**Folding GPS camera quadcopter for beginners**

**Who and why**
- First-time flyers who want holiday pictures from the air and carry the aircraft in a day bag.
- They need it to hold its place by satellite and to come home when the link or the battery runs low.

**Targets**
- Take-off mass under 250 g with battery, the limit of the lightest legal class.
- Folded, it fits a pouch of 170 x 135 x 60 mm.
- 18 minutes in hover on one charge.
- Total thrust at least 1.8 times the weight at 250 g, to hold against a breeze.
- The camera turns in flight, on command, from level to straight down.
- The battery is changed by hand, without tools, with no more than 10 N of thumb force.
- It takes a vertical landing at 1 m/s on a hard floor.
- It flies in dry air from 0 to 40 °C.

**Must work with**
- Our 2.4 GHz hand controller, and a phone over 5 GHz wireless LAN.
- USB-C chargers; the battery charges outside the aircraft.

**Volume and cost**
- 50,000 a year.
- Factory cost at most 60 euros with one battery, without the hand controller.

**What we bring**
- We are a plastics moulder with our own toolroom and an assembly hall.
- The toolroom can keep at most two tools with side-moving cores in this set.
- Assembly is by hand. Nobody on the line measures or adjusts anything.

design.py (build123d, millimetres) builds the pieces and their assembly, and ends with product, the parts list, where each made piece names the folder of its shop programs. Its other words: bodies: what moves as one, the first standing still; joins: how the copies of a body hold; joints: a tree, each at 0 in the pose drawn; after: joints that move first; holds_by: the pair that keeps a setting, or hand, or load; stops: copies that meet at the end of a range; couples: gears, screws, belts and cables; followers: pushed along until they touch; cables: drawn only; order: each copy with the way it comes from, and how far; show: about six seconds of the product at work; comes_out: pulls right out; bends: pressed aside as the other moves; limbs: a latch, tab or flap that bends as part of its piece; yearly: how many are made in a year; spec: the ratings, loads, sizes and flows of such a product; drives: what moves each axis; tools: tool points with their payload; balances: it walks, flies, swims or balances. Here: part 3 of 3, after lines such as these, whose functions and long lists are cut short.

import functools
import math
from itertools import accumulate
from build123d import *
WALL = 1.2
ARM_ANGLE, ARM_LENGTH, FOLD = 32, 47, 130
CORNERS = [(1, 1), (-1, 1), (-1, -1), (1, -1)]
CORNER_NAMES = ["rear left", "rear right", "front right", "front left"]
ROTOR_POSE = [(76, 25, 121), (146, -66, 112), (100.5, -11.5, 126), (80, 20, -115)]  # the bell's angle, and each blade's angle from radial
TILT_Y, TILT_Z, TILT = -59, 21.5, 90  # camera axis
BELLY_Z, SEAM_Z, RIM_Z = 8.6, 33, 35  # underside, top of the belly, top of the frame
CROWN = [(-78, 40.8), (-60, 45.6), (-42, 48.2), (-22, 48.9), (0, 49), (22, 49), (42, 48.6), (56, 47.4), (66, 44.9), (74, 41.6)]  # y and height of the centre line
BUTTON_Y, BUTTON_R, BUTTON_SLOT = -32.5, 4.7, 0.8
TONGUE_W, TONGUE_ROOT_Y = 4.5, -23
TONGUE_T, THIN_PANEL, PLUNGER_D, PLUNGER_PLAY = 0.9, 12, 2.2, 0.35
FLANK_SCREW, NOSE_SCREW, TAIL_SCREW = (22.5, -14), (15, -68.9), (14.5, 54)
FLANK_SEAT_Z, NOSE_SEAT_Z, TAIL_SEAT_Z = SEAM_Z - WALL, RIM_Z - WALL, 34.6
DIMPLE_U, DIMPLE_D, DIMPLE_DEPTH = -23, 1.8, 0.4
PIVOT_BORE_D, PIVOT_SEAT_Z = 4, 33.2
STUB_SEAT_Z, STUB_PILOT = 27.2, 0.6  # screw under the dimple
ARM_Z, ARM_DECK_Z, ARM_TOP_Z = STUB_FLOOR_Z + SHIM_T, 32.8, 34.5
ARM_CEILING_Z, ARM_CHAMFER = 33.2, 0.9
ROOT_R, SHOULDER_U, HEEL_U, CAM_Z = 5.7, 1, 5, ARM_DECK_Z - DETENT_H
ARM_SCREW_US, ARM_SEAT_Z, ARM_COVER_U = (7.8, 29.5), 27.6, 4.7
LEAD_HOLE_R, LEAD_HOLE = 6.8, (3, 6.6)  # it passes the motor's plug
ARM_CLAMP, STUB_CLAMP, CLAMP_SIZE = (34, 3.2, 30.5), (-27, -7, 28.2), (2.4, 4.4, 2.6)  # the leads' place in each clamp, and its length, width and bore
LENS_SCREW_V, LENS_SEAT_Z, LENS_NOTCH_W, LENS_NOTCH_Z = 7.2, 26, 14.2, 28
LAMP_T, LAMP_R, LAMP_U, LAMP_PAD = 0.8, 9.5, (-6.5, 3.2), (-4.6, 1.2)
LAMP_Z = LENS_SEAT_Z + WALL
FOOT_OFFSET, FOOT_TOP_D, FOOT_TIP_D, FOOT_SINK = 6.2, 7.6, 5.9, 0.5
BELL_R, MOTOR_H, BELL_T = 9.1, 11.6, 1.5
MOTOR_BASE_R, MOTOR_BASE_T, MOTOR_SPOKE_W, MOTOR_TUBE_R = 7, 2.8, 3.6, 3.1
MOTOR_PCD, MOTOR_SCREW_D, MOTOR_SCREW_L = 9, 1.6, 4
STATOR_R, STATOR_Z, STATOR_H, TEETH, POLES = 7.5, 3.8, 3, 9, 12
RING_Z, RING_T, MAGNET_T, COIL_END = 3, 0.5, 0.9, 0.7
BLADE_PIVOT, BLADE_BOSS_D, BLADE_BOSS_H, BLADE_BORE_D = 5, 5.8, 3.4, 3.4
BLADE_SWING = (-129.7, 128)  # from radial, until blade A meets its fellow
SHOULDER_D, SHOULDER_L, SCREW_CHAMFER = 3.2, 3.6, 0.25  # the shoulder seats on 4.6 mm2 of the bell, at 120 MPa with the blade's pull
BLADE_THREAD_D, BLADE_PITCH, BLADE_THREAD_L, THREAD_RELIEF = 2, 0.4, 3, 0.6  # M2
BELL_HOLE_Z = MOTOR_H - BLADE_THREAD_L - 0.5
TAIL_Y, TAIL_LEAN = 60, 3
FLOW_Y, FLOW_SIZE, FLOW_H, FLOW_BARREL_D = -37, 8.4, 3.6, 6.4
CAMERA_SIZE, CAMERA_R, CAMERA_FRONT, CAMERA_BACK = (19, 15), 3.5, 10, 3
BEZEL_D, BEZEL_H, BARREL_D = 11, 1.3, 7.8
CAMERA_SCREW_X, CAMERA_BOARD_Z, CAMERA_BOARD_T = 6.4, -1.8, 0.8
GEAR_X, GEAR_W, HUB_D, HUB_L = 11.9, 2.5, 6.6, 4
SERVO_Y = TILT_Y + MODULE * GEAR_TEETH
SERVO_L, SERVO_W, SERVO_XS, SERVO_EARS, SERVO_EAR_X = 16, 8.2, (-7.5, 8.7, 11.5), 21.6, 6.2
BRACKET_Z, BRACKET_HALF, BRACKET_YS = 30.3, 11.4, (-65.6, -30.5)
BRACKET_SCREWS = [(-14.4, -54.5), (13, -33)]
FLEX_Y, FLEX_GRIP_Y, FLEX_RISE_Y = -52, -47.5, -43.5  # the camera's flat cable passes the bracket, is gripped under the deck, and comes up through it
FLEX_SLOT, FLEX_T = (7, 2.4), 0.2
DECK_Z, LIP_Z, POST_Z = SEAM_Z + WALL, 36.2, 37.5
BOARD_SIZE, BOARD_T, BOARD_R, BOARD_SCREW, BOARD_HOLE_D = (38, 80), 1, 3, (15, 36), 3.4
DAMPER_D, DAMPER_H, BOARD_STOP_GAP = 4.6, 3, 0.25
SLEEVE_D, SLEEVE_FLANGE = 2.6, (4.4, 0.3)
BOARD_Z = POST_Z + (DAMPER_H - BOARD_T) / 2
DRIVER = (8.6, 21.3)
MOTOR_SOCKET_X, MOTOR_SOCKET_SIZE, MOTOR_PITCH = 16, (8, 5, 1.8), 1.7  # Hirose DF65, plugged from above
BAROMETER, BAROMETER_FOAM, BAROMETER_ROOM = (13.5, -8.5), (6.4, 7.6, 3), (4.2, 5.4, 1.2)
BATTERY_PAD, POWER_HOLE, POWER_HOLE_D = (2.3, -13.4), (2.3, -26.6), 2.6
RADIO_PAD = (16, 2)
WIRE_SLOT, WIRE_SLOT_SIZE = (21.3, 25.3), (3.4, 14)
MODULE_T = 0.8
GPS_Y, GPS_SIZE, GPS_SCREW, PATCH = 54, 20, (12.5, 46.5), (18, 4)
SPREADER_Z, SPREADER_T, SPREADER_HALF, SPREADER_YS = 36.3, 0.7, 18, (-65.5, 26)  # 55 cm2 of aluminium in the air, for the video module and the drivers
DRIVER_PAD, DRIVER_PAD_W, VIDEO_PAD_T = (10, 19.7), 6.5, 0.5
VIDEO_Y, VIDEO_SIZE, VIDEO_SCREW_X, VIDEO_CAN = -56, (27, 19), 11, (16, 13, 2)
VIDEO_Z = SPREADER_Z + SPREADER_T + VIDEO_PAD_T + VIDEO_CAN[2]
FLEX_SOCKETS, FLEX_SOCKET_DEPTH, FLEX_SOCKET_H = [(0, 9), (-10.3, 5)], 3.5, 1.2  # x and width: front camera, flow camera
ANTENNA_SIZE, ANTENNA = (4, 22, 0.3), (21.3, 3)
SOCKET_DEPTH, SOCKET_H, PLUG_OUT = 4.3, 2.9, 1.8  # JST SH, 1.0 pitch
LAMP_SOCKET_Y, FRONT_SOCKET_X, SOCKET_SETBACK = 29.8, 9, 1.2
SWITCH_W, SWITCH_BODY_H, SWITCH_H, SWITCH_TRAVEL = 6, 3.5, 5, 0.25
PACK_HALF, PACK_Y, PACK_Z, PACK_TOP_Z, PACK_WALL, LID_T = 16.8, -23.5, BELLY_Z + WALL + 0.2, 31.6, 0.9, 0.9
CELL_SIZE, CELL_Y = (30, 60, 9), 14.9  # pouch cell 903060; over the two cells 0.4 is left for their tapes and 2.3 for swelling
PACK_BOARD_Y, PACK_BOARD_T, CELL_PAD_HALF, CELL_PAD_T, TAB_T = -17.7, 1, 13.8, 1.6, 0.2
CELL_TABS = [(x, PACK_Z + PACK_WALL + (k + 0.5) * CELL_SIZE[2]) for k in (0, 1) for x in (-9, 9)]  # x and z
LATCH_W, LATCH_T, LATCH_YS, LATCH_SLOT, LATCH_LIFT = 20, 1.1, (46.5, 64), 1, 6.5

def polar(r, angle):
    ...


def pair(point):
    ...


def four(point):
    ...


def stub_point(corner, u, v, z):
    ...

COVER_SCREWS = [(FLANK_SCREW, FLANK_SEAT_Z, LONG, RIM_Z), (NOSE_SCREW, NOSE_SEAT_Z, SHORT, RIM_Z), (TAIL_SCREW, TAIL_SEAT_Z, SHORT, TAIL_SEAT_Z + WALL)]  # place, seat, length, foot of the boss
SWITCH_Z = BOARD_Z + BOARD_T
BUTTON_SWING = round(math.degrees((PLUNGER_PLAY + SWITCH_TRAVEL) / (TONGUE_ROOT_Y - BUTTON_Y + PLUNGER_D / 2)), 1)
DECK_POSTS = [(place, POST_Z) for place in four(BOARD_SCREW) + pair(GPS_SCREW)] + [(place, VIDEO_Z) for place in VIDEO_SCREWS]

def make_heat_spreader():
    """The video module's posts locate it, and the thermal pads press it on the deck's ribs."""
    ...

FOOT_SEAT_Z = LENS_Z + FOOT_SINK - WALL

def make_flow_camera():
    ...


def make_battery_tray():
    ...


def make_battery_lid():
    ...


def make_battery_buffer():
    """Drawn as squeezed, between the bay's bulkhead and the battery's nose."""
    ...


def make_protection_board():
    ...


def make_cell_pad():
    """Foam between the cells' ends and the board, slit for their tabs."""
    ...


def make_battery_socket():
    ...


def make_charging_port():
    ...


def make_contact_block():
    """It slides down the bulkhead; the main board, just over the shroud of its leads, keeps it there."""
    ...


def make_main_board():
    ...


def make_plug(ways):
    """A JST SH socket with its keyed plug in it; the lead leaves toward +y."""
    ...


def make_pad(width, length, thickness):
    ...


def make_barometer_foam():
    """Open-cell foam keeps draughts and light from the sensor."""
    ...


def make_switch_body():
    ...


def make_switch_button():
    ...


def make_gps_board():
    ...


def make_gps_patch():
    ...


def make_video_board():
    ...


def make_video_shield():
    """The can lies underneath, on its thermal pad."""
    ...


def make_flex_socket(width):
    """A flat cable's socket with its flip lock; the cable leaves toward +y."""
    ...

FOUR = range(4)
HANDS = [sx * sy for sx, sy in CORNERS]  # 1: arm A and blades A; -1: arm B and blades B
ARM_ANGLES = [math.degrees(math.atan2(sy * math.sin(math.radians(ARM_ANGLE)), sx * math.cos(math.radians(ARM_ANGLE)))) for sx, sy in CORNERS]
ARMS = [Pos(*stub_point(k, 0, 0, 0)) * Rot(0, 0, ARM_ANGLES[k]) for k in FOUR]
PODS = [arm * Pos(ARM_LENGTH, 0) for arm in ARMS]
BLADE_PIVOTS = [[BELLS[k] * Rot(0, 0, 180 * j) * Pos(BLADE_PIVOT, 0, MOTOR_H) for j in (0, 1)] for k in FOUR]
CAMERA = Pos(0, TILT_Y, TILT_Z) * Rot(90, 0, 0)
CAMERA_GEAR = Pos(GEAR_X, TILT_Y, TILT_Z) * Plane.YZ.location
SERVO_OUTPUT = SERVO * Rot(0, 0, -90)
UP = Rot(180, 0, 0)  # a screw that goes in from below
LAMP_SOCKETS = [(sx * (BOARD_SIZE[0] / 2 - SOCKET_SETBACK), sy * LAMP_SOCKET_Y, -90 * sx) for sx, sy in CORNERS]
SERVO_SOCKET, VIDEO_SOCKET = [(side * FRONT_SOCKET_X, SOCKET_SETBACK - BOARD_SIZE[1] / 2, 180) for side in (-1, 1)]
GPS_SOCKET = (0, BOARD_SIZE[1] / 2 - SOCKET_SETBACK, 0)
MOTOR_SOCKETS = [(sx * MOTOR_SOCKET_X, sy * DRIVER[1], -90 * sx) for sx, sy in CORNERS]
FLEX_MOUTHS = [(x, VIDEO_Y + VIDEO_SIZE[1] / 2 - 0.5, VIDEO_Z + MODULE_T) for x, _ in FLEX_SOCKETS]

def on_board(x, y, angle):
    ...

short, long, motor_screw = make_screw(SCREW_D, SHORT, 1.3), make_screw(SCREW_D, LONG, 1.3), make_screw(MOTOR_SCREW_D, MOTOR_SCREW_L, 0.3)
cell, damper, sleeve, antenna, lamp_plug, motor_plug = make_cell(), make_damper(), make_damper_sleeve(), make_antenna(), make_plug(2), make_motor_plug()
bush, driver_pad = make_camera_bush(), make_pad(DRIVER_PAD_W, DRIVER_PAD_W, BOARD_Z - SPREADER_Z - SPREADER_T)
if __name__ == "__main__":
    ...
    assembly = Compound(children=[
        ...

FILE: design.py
        Pos(0, FLOW_Y, BELLY_Z + WALL) * make_flow_camera(),  # Flow camera-1
        Pos(0, 0, BOARD_Z) * make_main_board(),  # Main board-1
        *[Pos(x, y, POST_Z) * damper for x, y in four(BOARD_SCREW)],  # Board damper
        *[Pos(x, y, POST_Z) * sleeve for x, y in four(BOARD_SCREW)],  # Damper sleeve
        on_board(0, BUTTON_Y, 0) * make_switch_body(),  # Switch body-1
        on_board(0, BUTTON_Y, 0) * make_switch_button(),  # Switch button-1
        *[on_board(*place) * lamp_plug for place in LAMP_SOCKETS],  # Lamp plug
        *[on_board(*place) * motor_plug for place in MOTOR_SOCKETS],  # Motor plug
        on_board(BAROMETER[0], BAROMETER[1] - 0.7, 0) * make_barometer_foam(),  # Barometer foam-1
        on_board(*SERVO_SOCKET) * make_plug(3),  # Servo plug-1
        on_board(*VIDEO_SOCKET) * make_plug(4),  # Video plug-1
        on_board(*GPS_SOCKET) * make_plug(6),  # GPS plug-1
        Pos(0, GPS_Y, POST_Z) * make_gps_board(),  # GPS module-1
        Pos(0, GPS_Y, POST_Z) * make_gps_patch(),  # GPS patch antenna-1
        Pos(0, VIDEO_Y, VIDEO_Z) * make_video_board(),  # Video module-1
        Pos(0, VIDEO_Y, VIDEO_Z) * make_video_shield(),  # Video shield-1
        Pos(*FLEX_MOUTHS[0]) * make_flex_socket(FLEX_SOCKETS[0][1]),  # Camera socket-1
        Pos(*FLEX_MOUTHS[1]) * make_flex_socket(FLEX_SOCKETS[1][1]),  # Flow socket-1
        Pos(0, 0, SPREADER_Z) * make_heat_spreader(),  # Heat spreader-1
        Pos(0, VIDEO_Y, SPREADER_Z + SPREADER_T) * make_pad(*VIDEO_CAN[:2], VIDEO_PAD_T),  # Video thermal pad-1
        *[Pos(x, y, SPREADER_Z + SPREADER_T) * driver_pad for x, y in four(DRIVER_PAD)],  # Driver thermal pad
        *[Pos(x, y, DECK_Z) * antenna for x, y in pair(ANTENNA)],  # Film antenna
        Location() * make_contact_block(),  # Contact block-1
        Location() * make_battery_buffer(),  # Battery buffer-1
        Location() * make_battery_tray(),  # Battery tray-1
        Location() * make_battery_lid(),  # Battery lid-1
        *[Pos(0, CELL_Y, PACK_Z + PACK_WALL + k * CELL_SIZE[2]) * cell for k in (0, 1)],  # Battery cell
        Location() * make_protection_board(),  # Protection board-1
        Location() * make_cell_pad(),  # Cell pad-1
        Location() * make_battery_socket(),  # Battery socket-1
        Location() * make_charging_port(),  # Charging port-1
        *[pod * Pos(*polar(MOTOR_PCD / 2, 45 + 90 * j), ARM_CEILING_Z) * UP * motor_screw for pod in PODS for j in FOUR],  # Motor screw, nylon patch lock
        *[arm * Pos(u, 0, ARM_SEAT_Z) * UP * short for arm in ARMS for u in ARM_SCREW_US],  # Short screw
        *[arm * Pos(DIMPLE_U, 0, STUB_SEAT_Z) * UP * short for arm in ARMS],  # Short screw
        *[CAMERA_GEAR * Pos(0, 0, HUB_L) * short, SERVO_OUTPUT * Pos(0, 0, GEAR_X + HUB_L) * short],  # Short screw
        *[Pos(x, y, BRACKET_Z + WALL) * short for x, y in BRACKET_SCREWS],  # Short screw
        *[Pos(*place, top + MODULE_T) * short for place, top in DECK_POSTS[4:]],  # Short screw
        *[Pos(x, y, seat) * UP * short for place, seat, _, _ in COVER_SCREWS[1:] for x, y in pair(place)],  # Short screw
        *[pod * Pos(0, side * LENS_SCREW_V, LENS_SEAT_Z) * UP * long for pod in PODS for side in (1, -1)],  # Long screw
        *[pod * Pos(FOOT_OFFSET, 0, FOOT_SEAT_Z) * UP * long for pod in PODS],  # Long screw
        *[arm * Pos(0, 0, PIVOT_SEAT_Z) * long for arm in ARMS],  # Long screw
        *[CAMERA * Pos(x, y, -CAMERA_BACK - WALL) * UP * long for x, y in pair((CAMERA_SCREW_X, 0))],  # Long screw
        *[Pos(x, y, POST_Z + DAMPER_H + SLEEVE_FLANGE[1]) * long for x, y in four(BOARD_SCREW)],  # Long screw
        *[Pos(x, y, FLANK_SEAT_Z) * UP * long for x, y in pair(FLANK_SCREW)],  # Long screw
    ])


# ---- Copies, by what they do
def copies(name, first, count=1):
    return [f"{name}-{first + j}" for j in range(count)]


def each(name, k, count=1, after=0):
    """The copies of a piece that belong to corner k."""
    return copies(name, after + count * k + 1, count)


BLADE_SCREW = "Blade screw, thread lock"
MOTOR_SCREW = "Motor screw, nylon patch lock"  # a liquid lock would crack the pod's plastic
ARM_COPIES = [f"Arm {'AB'[k % 2]}-{k // 2 + 1}" for k in FOUR]
BLADE_COPIES = [each(f"Blade {'AB'[k % 2]}", k // 2, 2) for k in FOUR]
STATOR_COPIES = [each("Motor base", k) + each("Motor bearing", k, 2) + each("Motor stator", k) + each("Motor winding", k) for k in FOUR]
BELL_COPIES = [each("Motor bell", k) + each("Motor ring", k) + each("Motor magnets", k) + each("Motor shaft", k) for k in FOUR]
ARM_COVER_SCREWS = [each("Short screw", k, 2) for k in FOUR]
STUB_SCREWS, GEAR_SCREWS, BRACKET_SCREW_COPIES, MODULE_SCREWS, END_SCREWS = (copies("Short screw", *run) for run in ((9, 4), (13, 2), (15, 2), (17, 4), (21, 4)))
LENS_SCREWS = [each("Long screw", k, 2) for k in FOUR]
FOOT_SCREWS, PIVOT_SCREWS, CAMERA_SCREWS, BOARD_SCREWS, FLANK_SCREWS = (copies("Long screw", *run) for run in ((9, 4), (13, 4), (17, 2), (19, 4), (23, 2)))
VIDEO_MODULE = ["Video module-1", "Video shield-1", "Camera socket-1", "Flow socket-1"]
THERMAL_PADS = copies("Driver thermal pad", 1, 4) + ["Video thermal pad-1"]
PLUGS = copies("Motor plug", 1, 4) + copies("Lamp plug", 1, 4) + ["Servo plug-1", "Video plug-1", "GPS plug-1"]
PACK_BOARD = ["Protection board-1", "Battery socket-1", "Charging port-1"]

ARM_BODIES, ROTORS, FOLDS = ([f"{name} {what}" for name in CORNER_NAMES] for what in ("arm", "rotor", "fold"))
BLADE_BODIES = [[f"{name} blade {j}" for j in (1, 2)] for name in CORNER_NAMES]


# ---- Cables
def lead(d, finish, *stations):
    """A cable through stations of (body, point) or (body, point, direction); a missing direction follows its neighbours."""
    points, through = [Vector(*s[1]) for s in stations], []
    for k, station in enumerate(stations):
        if len(station) > 2:
            way = Vector(*station[2])
        else:
            way = (points[k] - points[k - 1]).normalized() + (points[k + 1] - points[k]).normalized()
        through.append([station[0], [round(c, 2) for c in points[k]], [round(c, 3) for c in way.normalized()]])
    return {"d": d, "finish": finish, "through": through}


# The middle of the five twisted leads, along and across the arm. They pass the eye on the outside of the fold, so folding winds them on it (R 3.7, no edge),
# which draws 11 of the 14 that lie spare, most of it in the loop between the arm's two bosses. A foam clamp holds them at each end of this way
LOOP_R, LEAD_Z = 3.4, 27.8
LOOP_BENDS = [((29.5, 0.3, 30.5), 90, 45), ((22.7, -1.7, 30.3), 0, -45), ((14.9, -2, 29.9), -90, -45), ((8.1, 1.5, 29.6), 0, 45)]  # centre, first angle, step
LOOP = [Vector(*centre) + Vector(*polar(LOOP_R, first + j * step)) for centre, first, step in LOOP_BENDS for j in range(3)]
ARM_WAY = [ARM_CLAMP, *LOOP, (4.6, 5.1, 28.1), (0.5, 5, LEAD_Z)]

STUB_WAY = [(-5, 4.9, LEAD_Z), (-10.8, 3.4, LEAD_Z), (-16.3, -0.8, LEAD_Z), (-21, -5.8, LEAD_Z), STUB_CLAMP, (-30, -7.5, LEAD_Z)]
DOWN, UPWARD = (0, 0, -1), (0, 0, 1)


def through_hinge(k, aside, above):
    """One lead of the bundle, from the arm's clamp through the loop, round the eye and along the stub."""
    way = [Vector(*p) for p in ARM_WAY + STUB_WAY]
    stations = []
    for j, point in enumerate(way):
        along = way[min(j + 1, len(way) - 1)] - way[max(j - 1, 0)]
        shifted = point + Vector(along.Y, -along.X).normalized() * aside + Vector(0, 0, above)
        stations.append((ARM_BODIES[k] if j < len(ARM_WAY) else "frame", stub_point(k, *shifted)))
    return stations


def arm_leads(k):
    (sx, sy), arm, leads = CORNERS[k], ARM_BODIES[k], []
    at = lambda x, y, z: ("frame", (sx * x, sy * y, z))
    rise, drop = WIRE_SLOT[0] + 0.5, ARM_LENGTH - LEAD_HOLE_R + 0.5
    plug_x, plug_z = MOTOR_SOCKET_X + MOTOR_SOCKET_SIZE[1] / 2, SWITCH_Z + MOTOR_SOCKET_SIZE[2] / 2
    for j, (finish, aside, above) in enumerate((("red rubber", -0.45, -0.4), ("yellow rubber", 0, 0.4), ("blue rubber", 0.45, -0.4))):
        y, v = DRIVER[1] + (j - 1) * MOTOR_PITCH, (j - 1) * 1.1
        leads.append(lead(0.8, finish, (arm, stub_point(k, drop, v, ARM_TOP_Z + STATOR_Z - COIL_END), DOWN), (arm, stub_point(k, drop, v, ARM_CEILING_Z + 0.6), DOWN),
                          (arm, stub_point(k, drop - 2.6, v / 2 + 1.9, 30.7)), *through_hinge(k, aside, above),
                          at(rise + 0.4, 35, 27.4 + j), at(rise, y + 4.5, 27.6 + j), (*at(rise, y, SEAM_Z + 0.5), UPWARD), (*at(rise, y, plug_z - 3), UPWARD),
                          (*at(plug_x, y, plug_z), (-sx, 0, 0))))
    for side, finish in ((HANDS[k], "white rubber"), (-HANDS[k], "black rubber")):  # white is plus: from pin 1 of the socket to the lamp board's marked pad
        u, v, y, mouth = ARM_LENGTH + LAMP_PAD[0], side * LAMP_PAD[1], LAMP_SOCKET_Y - side * 0.5, abs(LAMP_SOCKETS[k][0]) + PLUG_OUT
        leads.append(lead(0.6, finish, (arm, stub_point(k, u, v, LAMP_Z + LAMP_T - 0.2), UPWARD), (arm, stub_point(k, u - 2.6, v / 2 + 1.5, 30.3)),
                          *through_hinge(k, side * 0.8, 0.45),
                          at(rise + 0.6, y + 4, 30.2), (*at(rise, y, SEAM_Z + 1), UPWARD), (*at(rise, y, SWITCH_Z - 0.7), UPWARD), (*at(mouth, y, SWITCH_Z + 1.5), (-sx, 0, 0))))
    return leads


def cores(d, finishes, across, *stations):
    """A lead of several cores side by side, a step of across apart."""
    shifts = [Vector(*across) * (j - (len(finishes) - 1) / 2) for j in range(len(finishes))]
    return [lead(d, f"{finish} rubber", *[(body, Vector(*point) + shift, *way) for body, point, *way in stations]) for finish, shift in zip(finishes, shifts)]


def body_leads():
    f, plug_z, front = "frame", SWITCH_Z + 1.5, SERVO_SOCKET[1] - PLUG_OUT
    tab_y, pad_y, antenna_z = CELL_Y - CELL_SIZE[1] / 2, BATTERY_PAD[1], DECK_Z + ANTENNA_SIZE[2] + 0.4
    camera_end, flow_end = (Vector(*mouth) + (0, 0, FLEX_SOCKET_H / 2) for mouth in FLEX_MOUTHS)
    grip_z, video_top = SEAM_Z - FLEX_T / 2, VIDEO_Z + MODULE_T
    return [
        *[lead(1.8, finish, (f, (x, y, BOARD_Z - BOARD_STOP_GAP), UPWARD), (f, (x, y, SWITCH_Z), UPWARD), (f, (x, (y + pad_y) / 2, SWITCH_Z + (pad_y - y) / 2), (0, 1, 0)),
               (f, (x, pad_y, SWITCH_Z), DOWN)) for (x, y), finish in zip(pair(POWER_HOLE), ("red rubber", "black rubber"))],
        *[lead(TAB_T, "nickel", ("battery", (x, tab_y, z), (0, -1, 0)), ("battery", (x, PACK_BOARD_Y + 0.6, z - 0.2), (0, -1, 0)), ("battery", (x, PACK_BOARD_Y - TAB_T / 2, z + 0.8), UPWARD),
               ("battery", (x, PACK_BOARD_Y - TAB_T / 2, z + 2.2), UPWARD)) for x, z in CELL_TABS],
        *cores(FLEX_T, ("red", "black", "grey"), (1.8, 0, 0), ("camera", (0, TILT_Y - CAMERA_BOARD_Z, TILT_Z), (0, 1, 0)), ("camera", (0, TILT_Y + CAMERA_BACK + WALL - 0.3, TILT_Z), (0, 1, 0)),
               (f, (0, FLEX_Y, BRACKET_Z + 0.2), UPWARD), (f, (0, FLEX_GRIP_Y - 1.5, grip_z), (0, 1, 0)), (f, (0, FLEX_GRIP_Y + 1, grip_z), (0, 1, 0)), (f, (0, FLEX_RISE_Y - 1.3, grip_z - 0.1), (0, 1, 0)),
               (f, (0, FLEX_RISE_Y + 0.3, DECK_Z), UPWARD), (f, (0, FLEX_RISE_Y + 0.5, POST_Z), UPWARD), (f, (0, FLEX_RISE_Y + 2, video_top + 1.5), UPWARD),
               (f, (0, FLEX_RISE_Y + 0.3, video_top + 3), (0, -1, 0)), (f, camera_end, (0, -1, 0))),
        *cores(0.5, ("red", "brown", "orange"), (0.55, -0.55, 0), (f, (SERVO_XS[0] + 0.3, SERVO_Y - 1.5, TILT_Z), (-1, 0, 0)), (f, (-13.5, -43.4, 27), UPWARD), (f, (-14.6, -43.4, 36), UPWARD),
               (f, (-12.6, -43.4, 40.6)), (f, (SERVO_SOCKET[0], front + 0.3, plug_z), (0, 1, 0))),
        *cores(0.5, ("red", "black"), (0.4, 0.45, 0), (f, (-FLOW_SIZE / 2, FLOW_Y, BELLY_Z + WALL + 2.4), (-1, 0, 0)), (f, (-8, FLOW_Y, BELLY_Z + WALL + 2.4), (-1, 0, 0)), (f, (-14, -39.5, 21)),
               (f, (-12.4, -42.2, 31.5)), (f, (-11, -44.4, 35.3)), (f, (flow_end.X, -44.6, VIDEO_Z - 1), UPWARD), (f, flow_end, (0, -1, 0))),
        *cores(0.5, ("red", "black", "green", "white"), (1, 0, 0), (f, (VIDEO_SOCKET[0], front, plug_z), (0, -1, 0)), (f, (VIDEO_SOCKET[0], -47.5, video_top + 2.4), (0, -1, 0)),
               (f, (VIDEO_SOCKET[0], -50, video_top), DOWN)),
        *cores(0.5, ("red", "black", "green", "white", "yellow", "blue"), (-1, 0, 0), (f, (0, GPS_SOCKET[1] + PLUG_OUT, plug_z), (0, 1, 0)), (f, (0, 42.8, 38.6), DOWN),
               (f, (0, GPS_Y - GPS_SIZE / 2 + 3, POST_Z - 1.2), (0, 1, 0))),
        lead(0.8, "black rubber", (f, (*RADIO_PAD, SWITCH_Z + 0.8), (1, 0, 0)), (f, (19.2, RADIO_PAD[1] + 0.3, SWITCH_Z + 0.8), (1, 0.2, -0.2)), (f, (21.5, RADIO_PAD[1] + 1.6, 37.8)),
             (f, (ANTENNA[0], RADIO_PAD[1] + 6, antenna_z), (0, 1, 0))),
        lead(0.8, "black rubber", (f, (-VIDEO_SIZE[0] / 2, -52, VIDEO_Z + 0.4), (-1, 0.5, 0)), (f, (-19.2, -45, 37.6)), (f, (-18.7, -36, 35.4)), (f, (-18.3, -18, 35.3)), (f, (-18.8, -11, 35.3)),
             (f, (-ANTENNA[0], ANTENNA[1] - 7, antenna_z), (0, 1, 0))),
    ]


# ---- Motion
def signed(angle):
    return (angle + 180) % 360 - 180


def parked(k):
    """Rotor k turned, and its blades folded, so that both lie back along the arm."""
    bell, first, second = ROTOR_POSE[k]
    way = math.copysign(90, second)
    return {ROTORS[k]: signed(ARM_ANGLES[k] + 180 + way - bell), BLADE_BODIES[k][0]: -way - first, BLADE_BODIES[k][1]: way - second}


def spun(turns):
    return {ROTORS[k]: HANDS[k] * 360 * turns + parked(k)[ROTORS[k]] for k in FOUR}


def corner_joints(k):
    return [
        {"name": FOLDS[k], "type": "hinge", "on": "frame", "moves": ARM_BODIES[k], "at": stub_point(k, 0, 0, CAM_Z), "axis": [0, 0, -HANDS[k]], "range": [0, FOLD],
         "after": parked(k), "holds_by": [f"Detent spring-{k + 1}", ARM_COPIES[k]]},
        {"name": ROTORS[k], "type": "hinge", "on": ARM_BODIES[k], "moves": ROTORS[k], "at": stub_point(k, ARM_LENGTH, 0, ARM_TOP_Z + STATOR_Z), "axis": [0, 0, 1]},
        # Spinning pulls each blade straight; at rest it lies where it was left.
        *[{"name": name, "type": "hinge", "on": ROTORS[k], "moves": name, "at": list((BLADE_PIVOTS[k][j] * Pos(0, 0, SHOULDER_L / 2)).position), "axis": [0, 0, 1],
           "range": sorted(HANDS[k] * end - ROTOR_POSE[k][1 + j] for end in BLADE_SWING), "after": {BLADE_BODIES[k][1 - j]: -ROTOR_POSE[k][2 - j]}, "holds_by": "load"}
          for j, name in enumerate(BLADE_BODIES[k])],
    ]


def put(names, way=UPWARD, travel=30):
    return {"put": names, "from": list(way), "travel": travel}


def arm_steps(k):
    return {"group": ARM_BODIES[k], "steps": [
        {"put": [ARM_COPIES[k]]}, put(STATOR_COPIES[k] + BELL_COPIES[k]), put(each(MOTOR_SCREW, k, 4), DOWN), put(each("Cable clamp", k), DOWN),
        put(each("Arm cover", k), DOWN), put(ARM_COVER_SCREWS[k], DOWN), put(each("Lamp board", k), DOWN), put(each("Lamp lens", k), DOWN), put(LENS_SCREWS[k], DOWN), put(each("Foot", k), DOWN), put([FOOT_SCREWS[k]], DOWN)]}


def moulded(folder, material, finish="#1d1d1f plastic", **more):
    return {"folder": folder, "material": material, "finish": finish, **more}


def bought(name, material, finish, grams, **more):
    return {"bought": name, "material": material, "finish": finish, "grams": grams, **more}


def tapped(d, pitch, places, z_from, z_to):
    return [{"male": False, "d": d, "pitch": pitch, "from": [x, y, z_from], "to": [x, y, z_to]} for x, y in places]


MOTOR = "brushless outrunner motor 1503, 2400 KV, 7.4 V, 3.5 A, sensorless"
SERVO_NAME = "micro servo 2 g with potentiometer, 5 V, 0.03 N m"
CAMERA_NAME = "camera module, 4K stills, 120 degree lens"
GPS_NAME = "GNSS receiver module with compass and 18 mm patch antenna, 5 V"
VIDEO_NAME = "5 GHz wireless LAN video module, 5 V 2 W"
SWITCH_NAME = "tactile switch 6 x 6 x 5, surface mount, 1.6 N"
PROTECTION_NAME = "2S lithium protection and USB-C charging board with thermistor and blade socket, 25 A"
MOTOR_THREADS = tapped(MOTOR_SCREW_D, 0.35, [polar(MOTOR_PCD / 2, 45 + 90 * j) for j in FOUR], 0, MOTOR_BASE_T)
BELL_THREADS = tapped(BLADE_THREAD_D, BLADE_PITCH, pair((BLADE_PIVOT, 0)), MOTOR_H - THREAD_RELIEF, BELL_HOLE_Z)
SPREAD = {name: -ROTOR_POSE[k][1 + j] for k in FOUR for j, name in enumerate(BLADE_BODIES[k])}
STOWED = {name: parked(k)[name] for k in FOUR for name in BLADE_BODIES[k]}

product = {
    "name": "Folding GPS camera quadcopter drone",
    "yearly": 50000,
    "balances": True,
    "pieces": {
        "Belly": moulded("belly", "PC-ABS"),
        "Frame": moulded("frame", "PC-ABS", "#262628 plastic"),
        "Top cover": moulded("top_cover", "ABS"),
        "Arm A": moulded("arm_a", "PC-ABS", "#262628 plastic"),
        "Arm B": moulded("arm_b", "PC-ABS", "#262628 plastic"),
        "Arm cover": moulded("arm_cover", "PC-ABS"),
        "Detent spring": moulded("detent_spring", "acetal (POM)", flexible=True),  # only its leaf bends, which tapers from 2.7 to 1 mm
        "Lamp lens": moulded("lamp_lens", "PC", "clear"),
        "Foot": moulded("foot", "PC-ABS"),
        "Blade A": moulded("blade_a", "PA6-GF30"),
        "Blade B": moulded("blade_b", "PA6-GF30"),
        "Camera case": moulded("camera_case", "ABS"),
        "Camera back": moulded("camera_back", "ABS"),
        "Camera bracket": moulded("camera_bracket", "ABS"),
        "Tilt gear": moulded("tilt_gear", "acetal (POM)", "white plastic"),
        "Battery tray": moulded("battery_tray", "PC-ABS V0"),
        "Battery lid": moulded("battery_lid", "PC-ABS V0"),
        BLADE_SCREW: {"folder": "blade_screw", "material": "bolt steel 23MnB4", "finish": "nickel",
                      "threads": [{"male": True, "d": BLADE_THREAD_D, "pitch": BLADE_PITCH, "from": [0, 0, 0], "to": [0, 0, -BLADE_THREAD_L]}]},
        "Heat spreader": {"folder": "heat_spreader", "material": "aluminium 1050-H14", "finish": "black anodised"},
        "Main board": {"folder": "main_board", "material": "FR4", "finish": "green plastic"},
        "Lamp board": {"folder": "lamp_board", "material": "FR4", "finish": "white plastic"},
        "Motor base": bought(MOTOR, "aluminium", "black anodised", 0.8, threads=MOTOR_THREADS),
        "Motor bearing": bought(MOTOR, "bearing steel", "steel", 0.2),
        "Motor stator": bought(MOTOR, "silicon steel", "dark grey paint", 1.6),
        "Motor winding": bought(MOTOR, "copper", "copper", 1.5),
        "Motor bell": bought(MOTOR, "aluminium", "#d2b48a anodised", 0.8, threads=BELL_THREADS),
        "Motor ring": bought(MOTOR, "steel", "blackened steel", 1.3),
        "Motor magnets": bought(MOTOR, "sintered NdFeB", "nickel", 1.1),
        "Motor shaft": bought(MOTOR, "hardened steel", "steel", 0.3),
        "Servo case": bought(SERVO_NAME, "PA6", "#27408b plastic", 2),
        "Servo output": bought(SERVO_NAME, "acetal (POM)", "white plastic", 0.1),
        "Camera module": bought(CAMERA_NAME, "FR4 and PC", "black plastic", 1.8),
        "Camera lens": bought(CAMERA_NAME, "glass", "#18304f plastic", 0.1),
        "Flow camera": bought("optical flow camera module, VGA", "FR4 and PC", "black plastic", 0.6),
        "GPS module": bought(GPS_NAME, "FR4", "#1f4f9c plastic", 2),
        "GPS patch antenna": bought(GPS_NAME, "ceramic", "#c9b79c plastic", 5),
        "Video module": bought(VIDEO_NAME, "FR4", "green plastic", 2.5),
        "Camera socket": bought(VIDEO_NAME, "PA6", "#ece6d4 plastic", 0.06),
        "Flow socket": bought(VIDEO_NAME, "PA6", "#ece6d4 plastic", 0.04),
        "Video thermal pad": bought("self-adhesive thermal pad 16 x 13, 3 W/mK, 0.6 thick before squeezing", "silicone", "#8fa3b8 rubber", 0.3),
        "Driver thermal pad": bought("soft self-adhesive thermal pad 6.5 x 6.5, 3 W/mK, 1.8 thick before squeezing", "silicone", "#8fa3b8 rubber", 0.2),
        "Barometer foam": bought("self-adhesive open-cell foam cap for a barometer", "foam", "black rubber", 0.01),
        "Camera bush": bought("greased silicone bush 3.7 x 5.5 x 1.7", "silicone", "black rubber", 0.03),
        "Battery buffer": bought("self-adhesive foam pad 24 x 9, 2 thick before squeezing", "foam", "black rubber", 0.08),
        "Video shield": bought(VIDEO_NAME, "tinplate", "nickel", 0.8),
        "Film antenna": bought("self-adhesive film antenna, 2.4 and 5 GHz, with coaxial lead", "polyimide", "black plastic", 0.2),
        "Board damper": bought("silicone damper grommet, 3.5 high before squeezing, for a 3.4 mm hole in a 1 mm board", "silicone", "#3c78c8 rubber", 0.04),
        "Damper sleeve": bought("flanged brass eyelet 1.9 x 2.6 x 3", "brass", "brass", 0.09),
        "Switch body": bought(SWITCH_NAME, "PA6", "black plastic", 0.25),
        "Switch button": bought(SWITCH_NAME, "acetal (POM)", "grey plastic", 0.03),
        "Motor plug": bought("Hirose DF65 socket and keyed plug, 3 ways, 4 A", "PA6", "black plastic", 0.12),
        "Lamp plug": bought("JST SH socket and plug, 2 ways, 1 A", "PA6", "#ece6d4 plastic", 0.06),
        "Servo plug": bought("JST SH socket and plug, 3 ways, 1 A", "PA6", "#ece6d4 plastic", 0.08),
        "Video plug": bought("JST SH socket and plug, 4 ways, 1 A", "PA6", "#ece6d4 plastic", 0.1),
        "GPS plug": bought("JST SH socket and plug, 6 ways, 1 A", "PA6", "#ece6d4 plastic", 0.13),
        "Contact block": bought("keyed battery blade connector, 6 ways, 24 A, with two leads", "PA6 and plated brass", "brass", 1.1),
        "Battery cell": bought("lithium polymer pouch cell 903060, 3.7 V, 1.8 Ah, 15 C, with foam tape", "cell in aluminium foil", "aluminium", 32),
        "Protection board": bought(PROTECTION_NAME, "FR4", "green plastic", 2),
        "Battery socket": bought(PROTECTION_NAME, "PA6 and plated brass", "black plastic", 0.7),
        "Charging port": bought(PROTECTION_NAME, "stainless steel", "nickel", 0.4),
        "Cell pad": bought("self-adhesive insulating foam pad, 1.6 thick", "foam", "black rubber", 0.05),
        "Cable clamp": bought("self-adhesive foam cable clamp, slit, 8 high before squeezing, for a 2.6 mm bundle", "foam", "black rubber", 0.02),
        "Stub cable clamp": bought("self-adhesive foam cable clamp, slit, 10 high before squeezing, for a 2.6 mm bundle", "foam", "black rubber", 0.02),
        "Hinge shim": bought("self-retaining acetal washer 9 x 0.5, for a 5 mm post", "acetal (POM)", "black plastic", 0.03),
        MOTOR_SCREW: {"bought": "ISO7045 M1.6x4"},
        "Short screw": {"bought": "TAPPING 1.7x5", "finish": "nickel"},
        "Long screw": {"bought": "TAPPING 1.7x7", "finish": "nickel"},
    },
    "bodies": {
        "frame": ["Belly-1", "Frame-1", "Top cover-1"],
        **{ARM_BODIES[k]: [ARM_COPIES[k], FOOT_SCREWS[k], *STATOR_COPIES[k], *ARM_COVER_SCREWS[k], *LENS_SCREWS[k], *each(MOTOR_SCREW, k, 4),
                           *[f"{name}-{k + 1}" for name in ("Arm cover", "Cable clamp", "Lamp lens", "Lamp board", "Foot")]] for k in FOUR},
        **{ROTORS[k]: BELL_COPIES[k] + each(BLADE_SCREW, k, 2) for k in FOUR},
        **{BLADE_BODIES[k][j]: [BLADE_COPIES[k][j]] for k in FOUR for j in (0, 1)},
        "camera": ["Camera case-1", "Camera back-1", "Camera module-1", "Camera lens-1", "Camera bush-1", "Camera bush-2", "Tilt gear-1", GEAR_SCREWS[0], *CAMERA_SCREWS],
        "servo": ["Servo output-1", "Tilt gear-2", GEAR_SCREWS[1]],
        "battery": ["Battery tray-1", "Battery lid-1", "Battery cell-1", "Battery cell-2", "Cell pad-1", *PACK_BOARD],
        "switch": ["Switch button-1"],
    },
    "joins": [
        *[[name, "Main board-1", "solder"] for name in PLUGS + ["Switch body-1"]],
        *[[name, "Frame-1", "glue"] for name in copies("Film antenna", 1, 2)],
        ["Flow camera-1", "Belly-1", "glue"],
        ["Battery cell-1", "Battery tray-1", "glue"],
        ["Battery cell-2", "Battery cell-1", "glue"],
        ["Cell pad-1", "Protection board-1", "glue"],
        ["Battery lid-1", "Battery tray-1", "weld"],  # ultrasonic
        *[[name, "Protection board-1", "solder"] for name in PACK_BOARD[1:]],
        *[[name, "Heat spreader-1", "glue"] for name in THERMAL_PADS],
        *[[name, "Belly-1", "press"] for name in copies("Hinge shim", 1, 4)],
        *[[name, "Camera case-1", "press"] for name in copies("Camera bush", 1, 2)],
        ["Battery buffer-1", "Belly-1", "glue"],
        ["Barometer foam-1", "Main board-1", "glue"],
        *[[name, "Belly-1", "glue"] for name in copies("Stub cable clamp", 1, 4)],
        *[[f"Cable clamp-{k + 1}", ARM_COPIES[k], "glue"] for k in FOUR],
    ],
    "joints": [
        *[joint for k in FOUR for joint in corner_joints(k)],
        {"name": "camera tilt", "type": "hinge", "on": "frame", "moves": "camera", "at": [0, TILT_Y, TILT_Z], "axis": [1, 0, 0], "range": [0, TILT]},
        # The servo's output follows the camera, and so turns only from 0 to -90
        {"name": "servo", "type": "hinge", "on": "frame", "moves": "servo", "at": [SERVO_XS[2], SERVO_Y, TILT_Z], "axis": [1, 0, 0]},
        {"name": "battery", "type": "slide", "on": "frame", "moves": "battery", "at": [0, CELL_Y, TILT_Z], "axis": [0, 1, 0], "range": [0, TAIL_Y - PACK_Y + 12],
         "comes_out": True, "after": {"battery latch": LATCH_LIFT}, "holds_by": ["Battery tray-1", "Belly-1"]},
        {"name": "switch", "type": "slide", "on": "frame", "moves": "switch", "at": [0, BUTTON_Y, SWITCH_Z + SWITCH_H], "axis": [0, 0, -1], "range": [0, SWITCH_TRAVEL]},
    ],
    "limbs": [
        {"name": "battery latch", "of": "Battery tray-1", "box": [[-LATCH_W / 2 - 0.3, LATCH_YS[0], BELLY_Z], [LATCH_W / 2 + 0.3, LATCH_YS[1] + 0.3, PACK_Z + LATCH_T + 0.3]],
         "at": [0, LATCH_YS[0], PACK_Z + LATCH_T / 2], "axis": [1, 0, 0], "range": [0, LATCH_LIFT]},
        # Only the keyhole-shaped tongue bends, not the corners of the cover that its box takes in
        {"name": "power button", "of": "Top cover-1", "box": [[-BUTTON_R - 0.2, BUTTON_Y - BUTTON_R - 0.2, SWITCH_Z + SWITCH_H], [BUTTON_R + 0.2, TONGUE_ROOT_Y, CROWN[4][1] + 1]],
         "at": [0, TONGUE_ROOT_Y, CROWN[3][1] - TONGUE_T / 2], "axis": [1, 0, 0], "range": [0, BUTTON_SWING]},
    ],
    "followers": [{"joint": "switch", "between": ["Switch button-1", "power button"], "toward": -1}],
    "couples": [{"follows": "servo", "drive": "camera tilt", "ratio": -1, "between": ["Tilt gear-2", "Tilt gear-1"]}],
    "stops": [*[{"joint": FOLDS[k], "at": end, "between": [ARM_COPIES[k], "Belly-1"]} for k in FOUR for end in (0, FOLD)],
              {"joint": "battery", "at": 0, "between": ["Battery tray-1", "Belly-1"]}],
    # Each detent leaf is drawn unbent; fitted, its notch presses it back by the preload
    "bends": [[f"Detent spring-{k + 1}", ARM_COPIES[k]] for k in FOUR],
    "drives": [
        *[{"joint": ROTORS[k], "by": [f"Motor stator-{k + 1}", f"Motor magnets-{k + 1}"], "rated": 0.007, "peak": 0.013, "speed": 72000} for k in FOUR],
        {"joint": "camera tilt", "by": ["Servo case-1", "Servo output-1"], "rated": 0.01, "peak": 0.025, "speed": 60},
    ],
    "tools": [{"on": "Camera case-1", "at": [0, TILT_Y - CAMERA_FRONT - BEZEL_H, TILT_Z], "payload_kg": 0}],
    # Rails: 7.4 V from the two cells (27 A) through the protection board (25 A), the blade contacts (24 A) and two 18 AWG FEP leads to the main board:
    #   4.5 A in hover, 15 A at full speed, 21 A while all four rotors speed up.
    #   5 V, 1 A from its converter: video module, servo, satellite module, lamps. 3.3 V, 0.15 A from its regulator: processor, sensors, receiver.
    # Motors: one sensorless driver each on the main board (8 A peak), three 26 AWG leads through arm, hinge and stub to a keyed 3-way plug; no brake and no encoder.
    #   Each driver has a data line of its own, by which it is set to hold 5 A and 12,000 rpm at most, and reports its speed and faults.
    #   Each rotor gives 0.6 N at 8,200 rpm and 0.0052 N m in hover, and 1.3 N at 12,000 rpm and 0.012 N m.
    # Lamps: two leads each beside the motor's, from a 2-way plug, switched by the processor. Servo: a 3-way lead from the main board; its potentiometer is inside it.
    # Front camera and flow camera: one flat cable each to a socket on top of the video module, which takes supply and serial data by a 4-way lead. Satellite module and compass: a 6-way lead.
    # Antennas: one coaxial lead from the receiver, one from the video module. The power switch sits on the main board and works its latch.
    # The stop button is on the hand controller: the processor then raises the drivers' shut-off line. With the latch off, the drivers sleep.
    "cables": [cable for k in FOUR for cable in arm_leads(k)] + body_leads(),
    "order": [
        *[arm_steps(k) for k in FOUR],
        {"group": "camera", "steps": [
            {"put": ["Camera case-1"]}, put(["Camera module-1", "Camera lens-1"], (0, 1, 0)), put(["Camera back-1"], (0, 1, 0)), put(CAMERA_SCREWS, (0, 1, 0)),
            put(["Camera bush-1"], (1, 0, 0)), put(["Camera bush-2"], (-1, 0, 0)), put(["Tilt gear-1"], (1, 0, 0)), put(GEAR_SCREWS[:1], (1, 0, 0))]},
        {"group": "servo", "steps": [{"put": ["Servo case-1", "Servo output-1"]}, put(["Tilt gear-2"], (1, 0, 0)), put(GEAR_SCREWS[1:], (1, 0, 0))]},
        {"group": "tilt drive", "steps": [{"put": ["@camera"]}, put(["@servo"], (0, 1, 0))]},
        # The contact block's leads are soldered into the main board on the bench, and the two come down together; all other leads are then plugged from above.
        {"group": "main board", "steps": [{"put": ["Main board-1"]}, put(["Switch body-1", "Switch button-1"]), put(PLUGS), put(copies("Board damper", 1, 4)),
                                          put(copies("Damper sleeve", 1, 4)), put(["Barometer foam-1"]), put(["Contact block-1"], DOWN)]},
        # The cells' tabs pass through the board and are soldered on its front face before the stack goes into the tray.
        {"group": "cell stack", "steps": [{"put": PACK_BOARD}, put(["Cell pad-1"], (0, 1, 0)), put(["Battery cell-1"], (0, 1, 0)), put(["Battery cell-2"])]},
        {"group": "battery", "steps": [{"put": ["Battery tray-1"]}, put(["@cell stack"]), put(["Battery lid-1"])]},
        {"put": ["Belly-1"]}, put(["Flow camera-1"]), put(["Battery buffer-1"], (0, 1, 0), 100), put(["@tilt drive"]), put(["Camera bracket-1"]), put(BRACKET_SCREW_COPIES),
        put(copies("Hinge shim", 1, 4)), *[put([f"@{name}"], travel=40) for name in ARM_BODIES], put(copies("Stub cable clamp", 1, 4)), put(copies("Detent spring", 1, 4)),
        put(["Frame-1"]), put(PIVOT_SCREWS), put(STUB_SCREWS, DOWN), put(copies("Film antenna", 1, 2)), put(["Heat spreader-1"]), put(THERMAL_PADS),
        put(["@main board"]), put(BOARD_SCREWS),
        put(["GPS module-1", "GPS patch antenna-1"]), put(VIDEO_MODULE), put(MODULE_SCREWS),
        put(["Top cover-1"]), put(FLANK_SCREWS + END_SCREWS, DOWN, 40),
        *[put([blades[j] for blades in BLADE_COPIES]) for j in (1, 0)], put(copies(BLADE_SCREW, 1, 8)),
        put(["@battery"], (0, 1, 0), 100),
    ],
    "show": [
        {"move": {"power button": BUTTON_SWING}, "seconds": 0.3},
        {"move": {"power button": 0}, "light": True, "seconds": 0.3},
        {"move": {**SPREAD, **spun(1)}, "seconds": 1},
        {"move": {**spun(5), "camera tilt": TILT}, "seconds": 1.6, "steady": True},
        {"move": {**spun(8), "camera tilt": 0}, "seconds": 1.2, "steady": True},
        {"move": STOWED, "seconds": 0.7},
        {"move": {name: FOLD for name in FOLDS}, "seconds": 1.2},
        {"move": {name: 0 for name in FOLDS}, "seconds": 1},
    ],
    "spec": {"grams": 245, "volts": 7.4, "watts": 34, "run_hours": 0.3, "rpm": 12000},
}
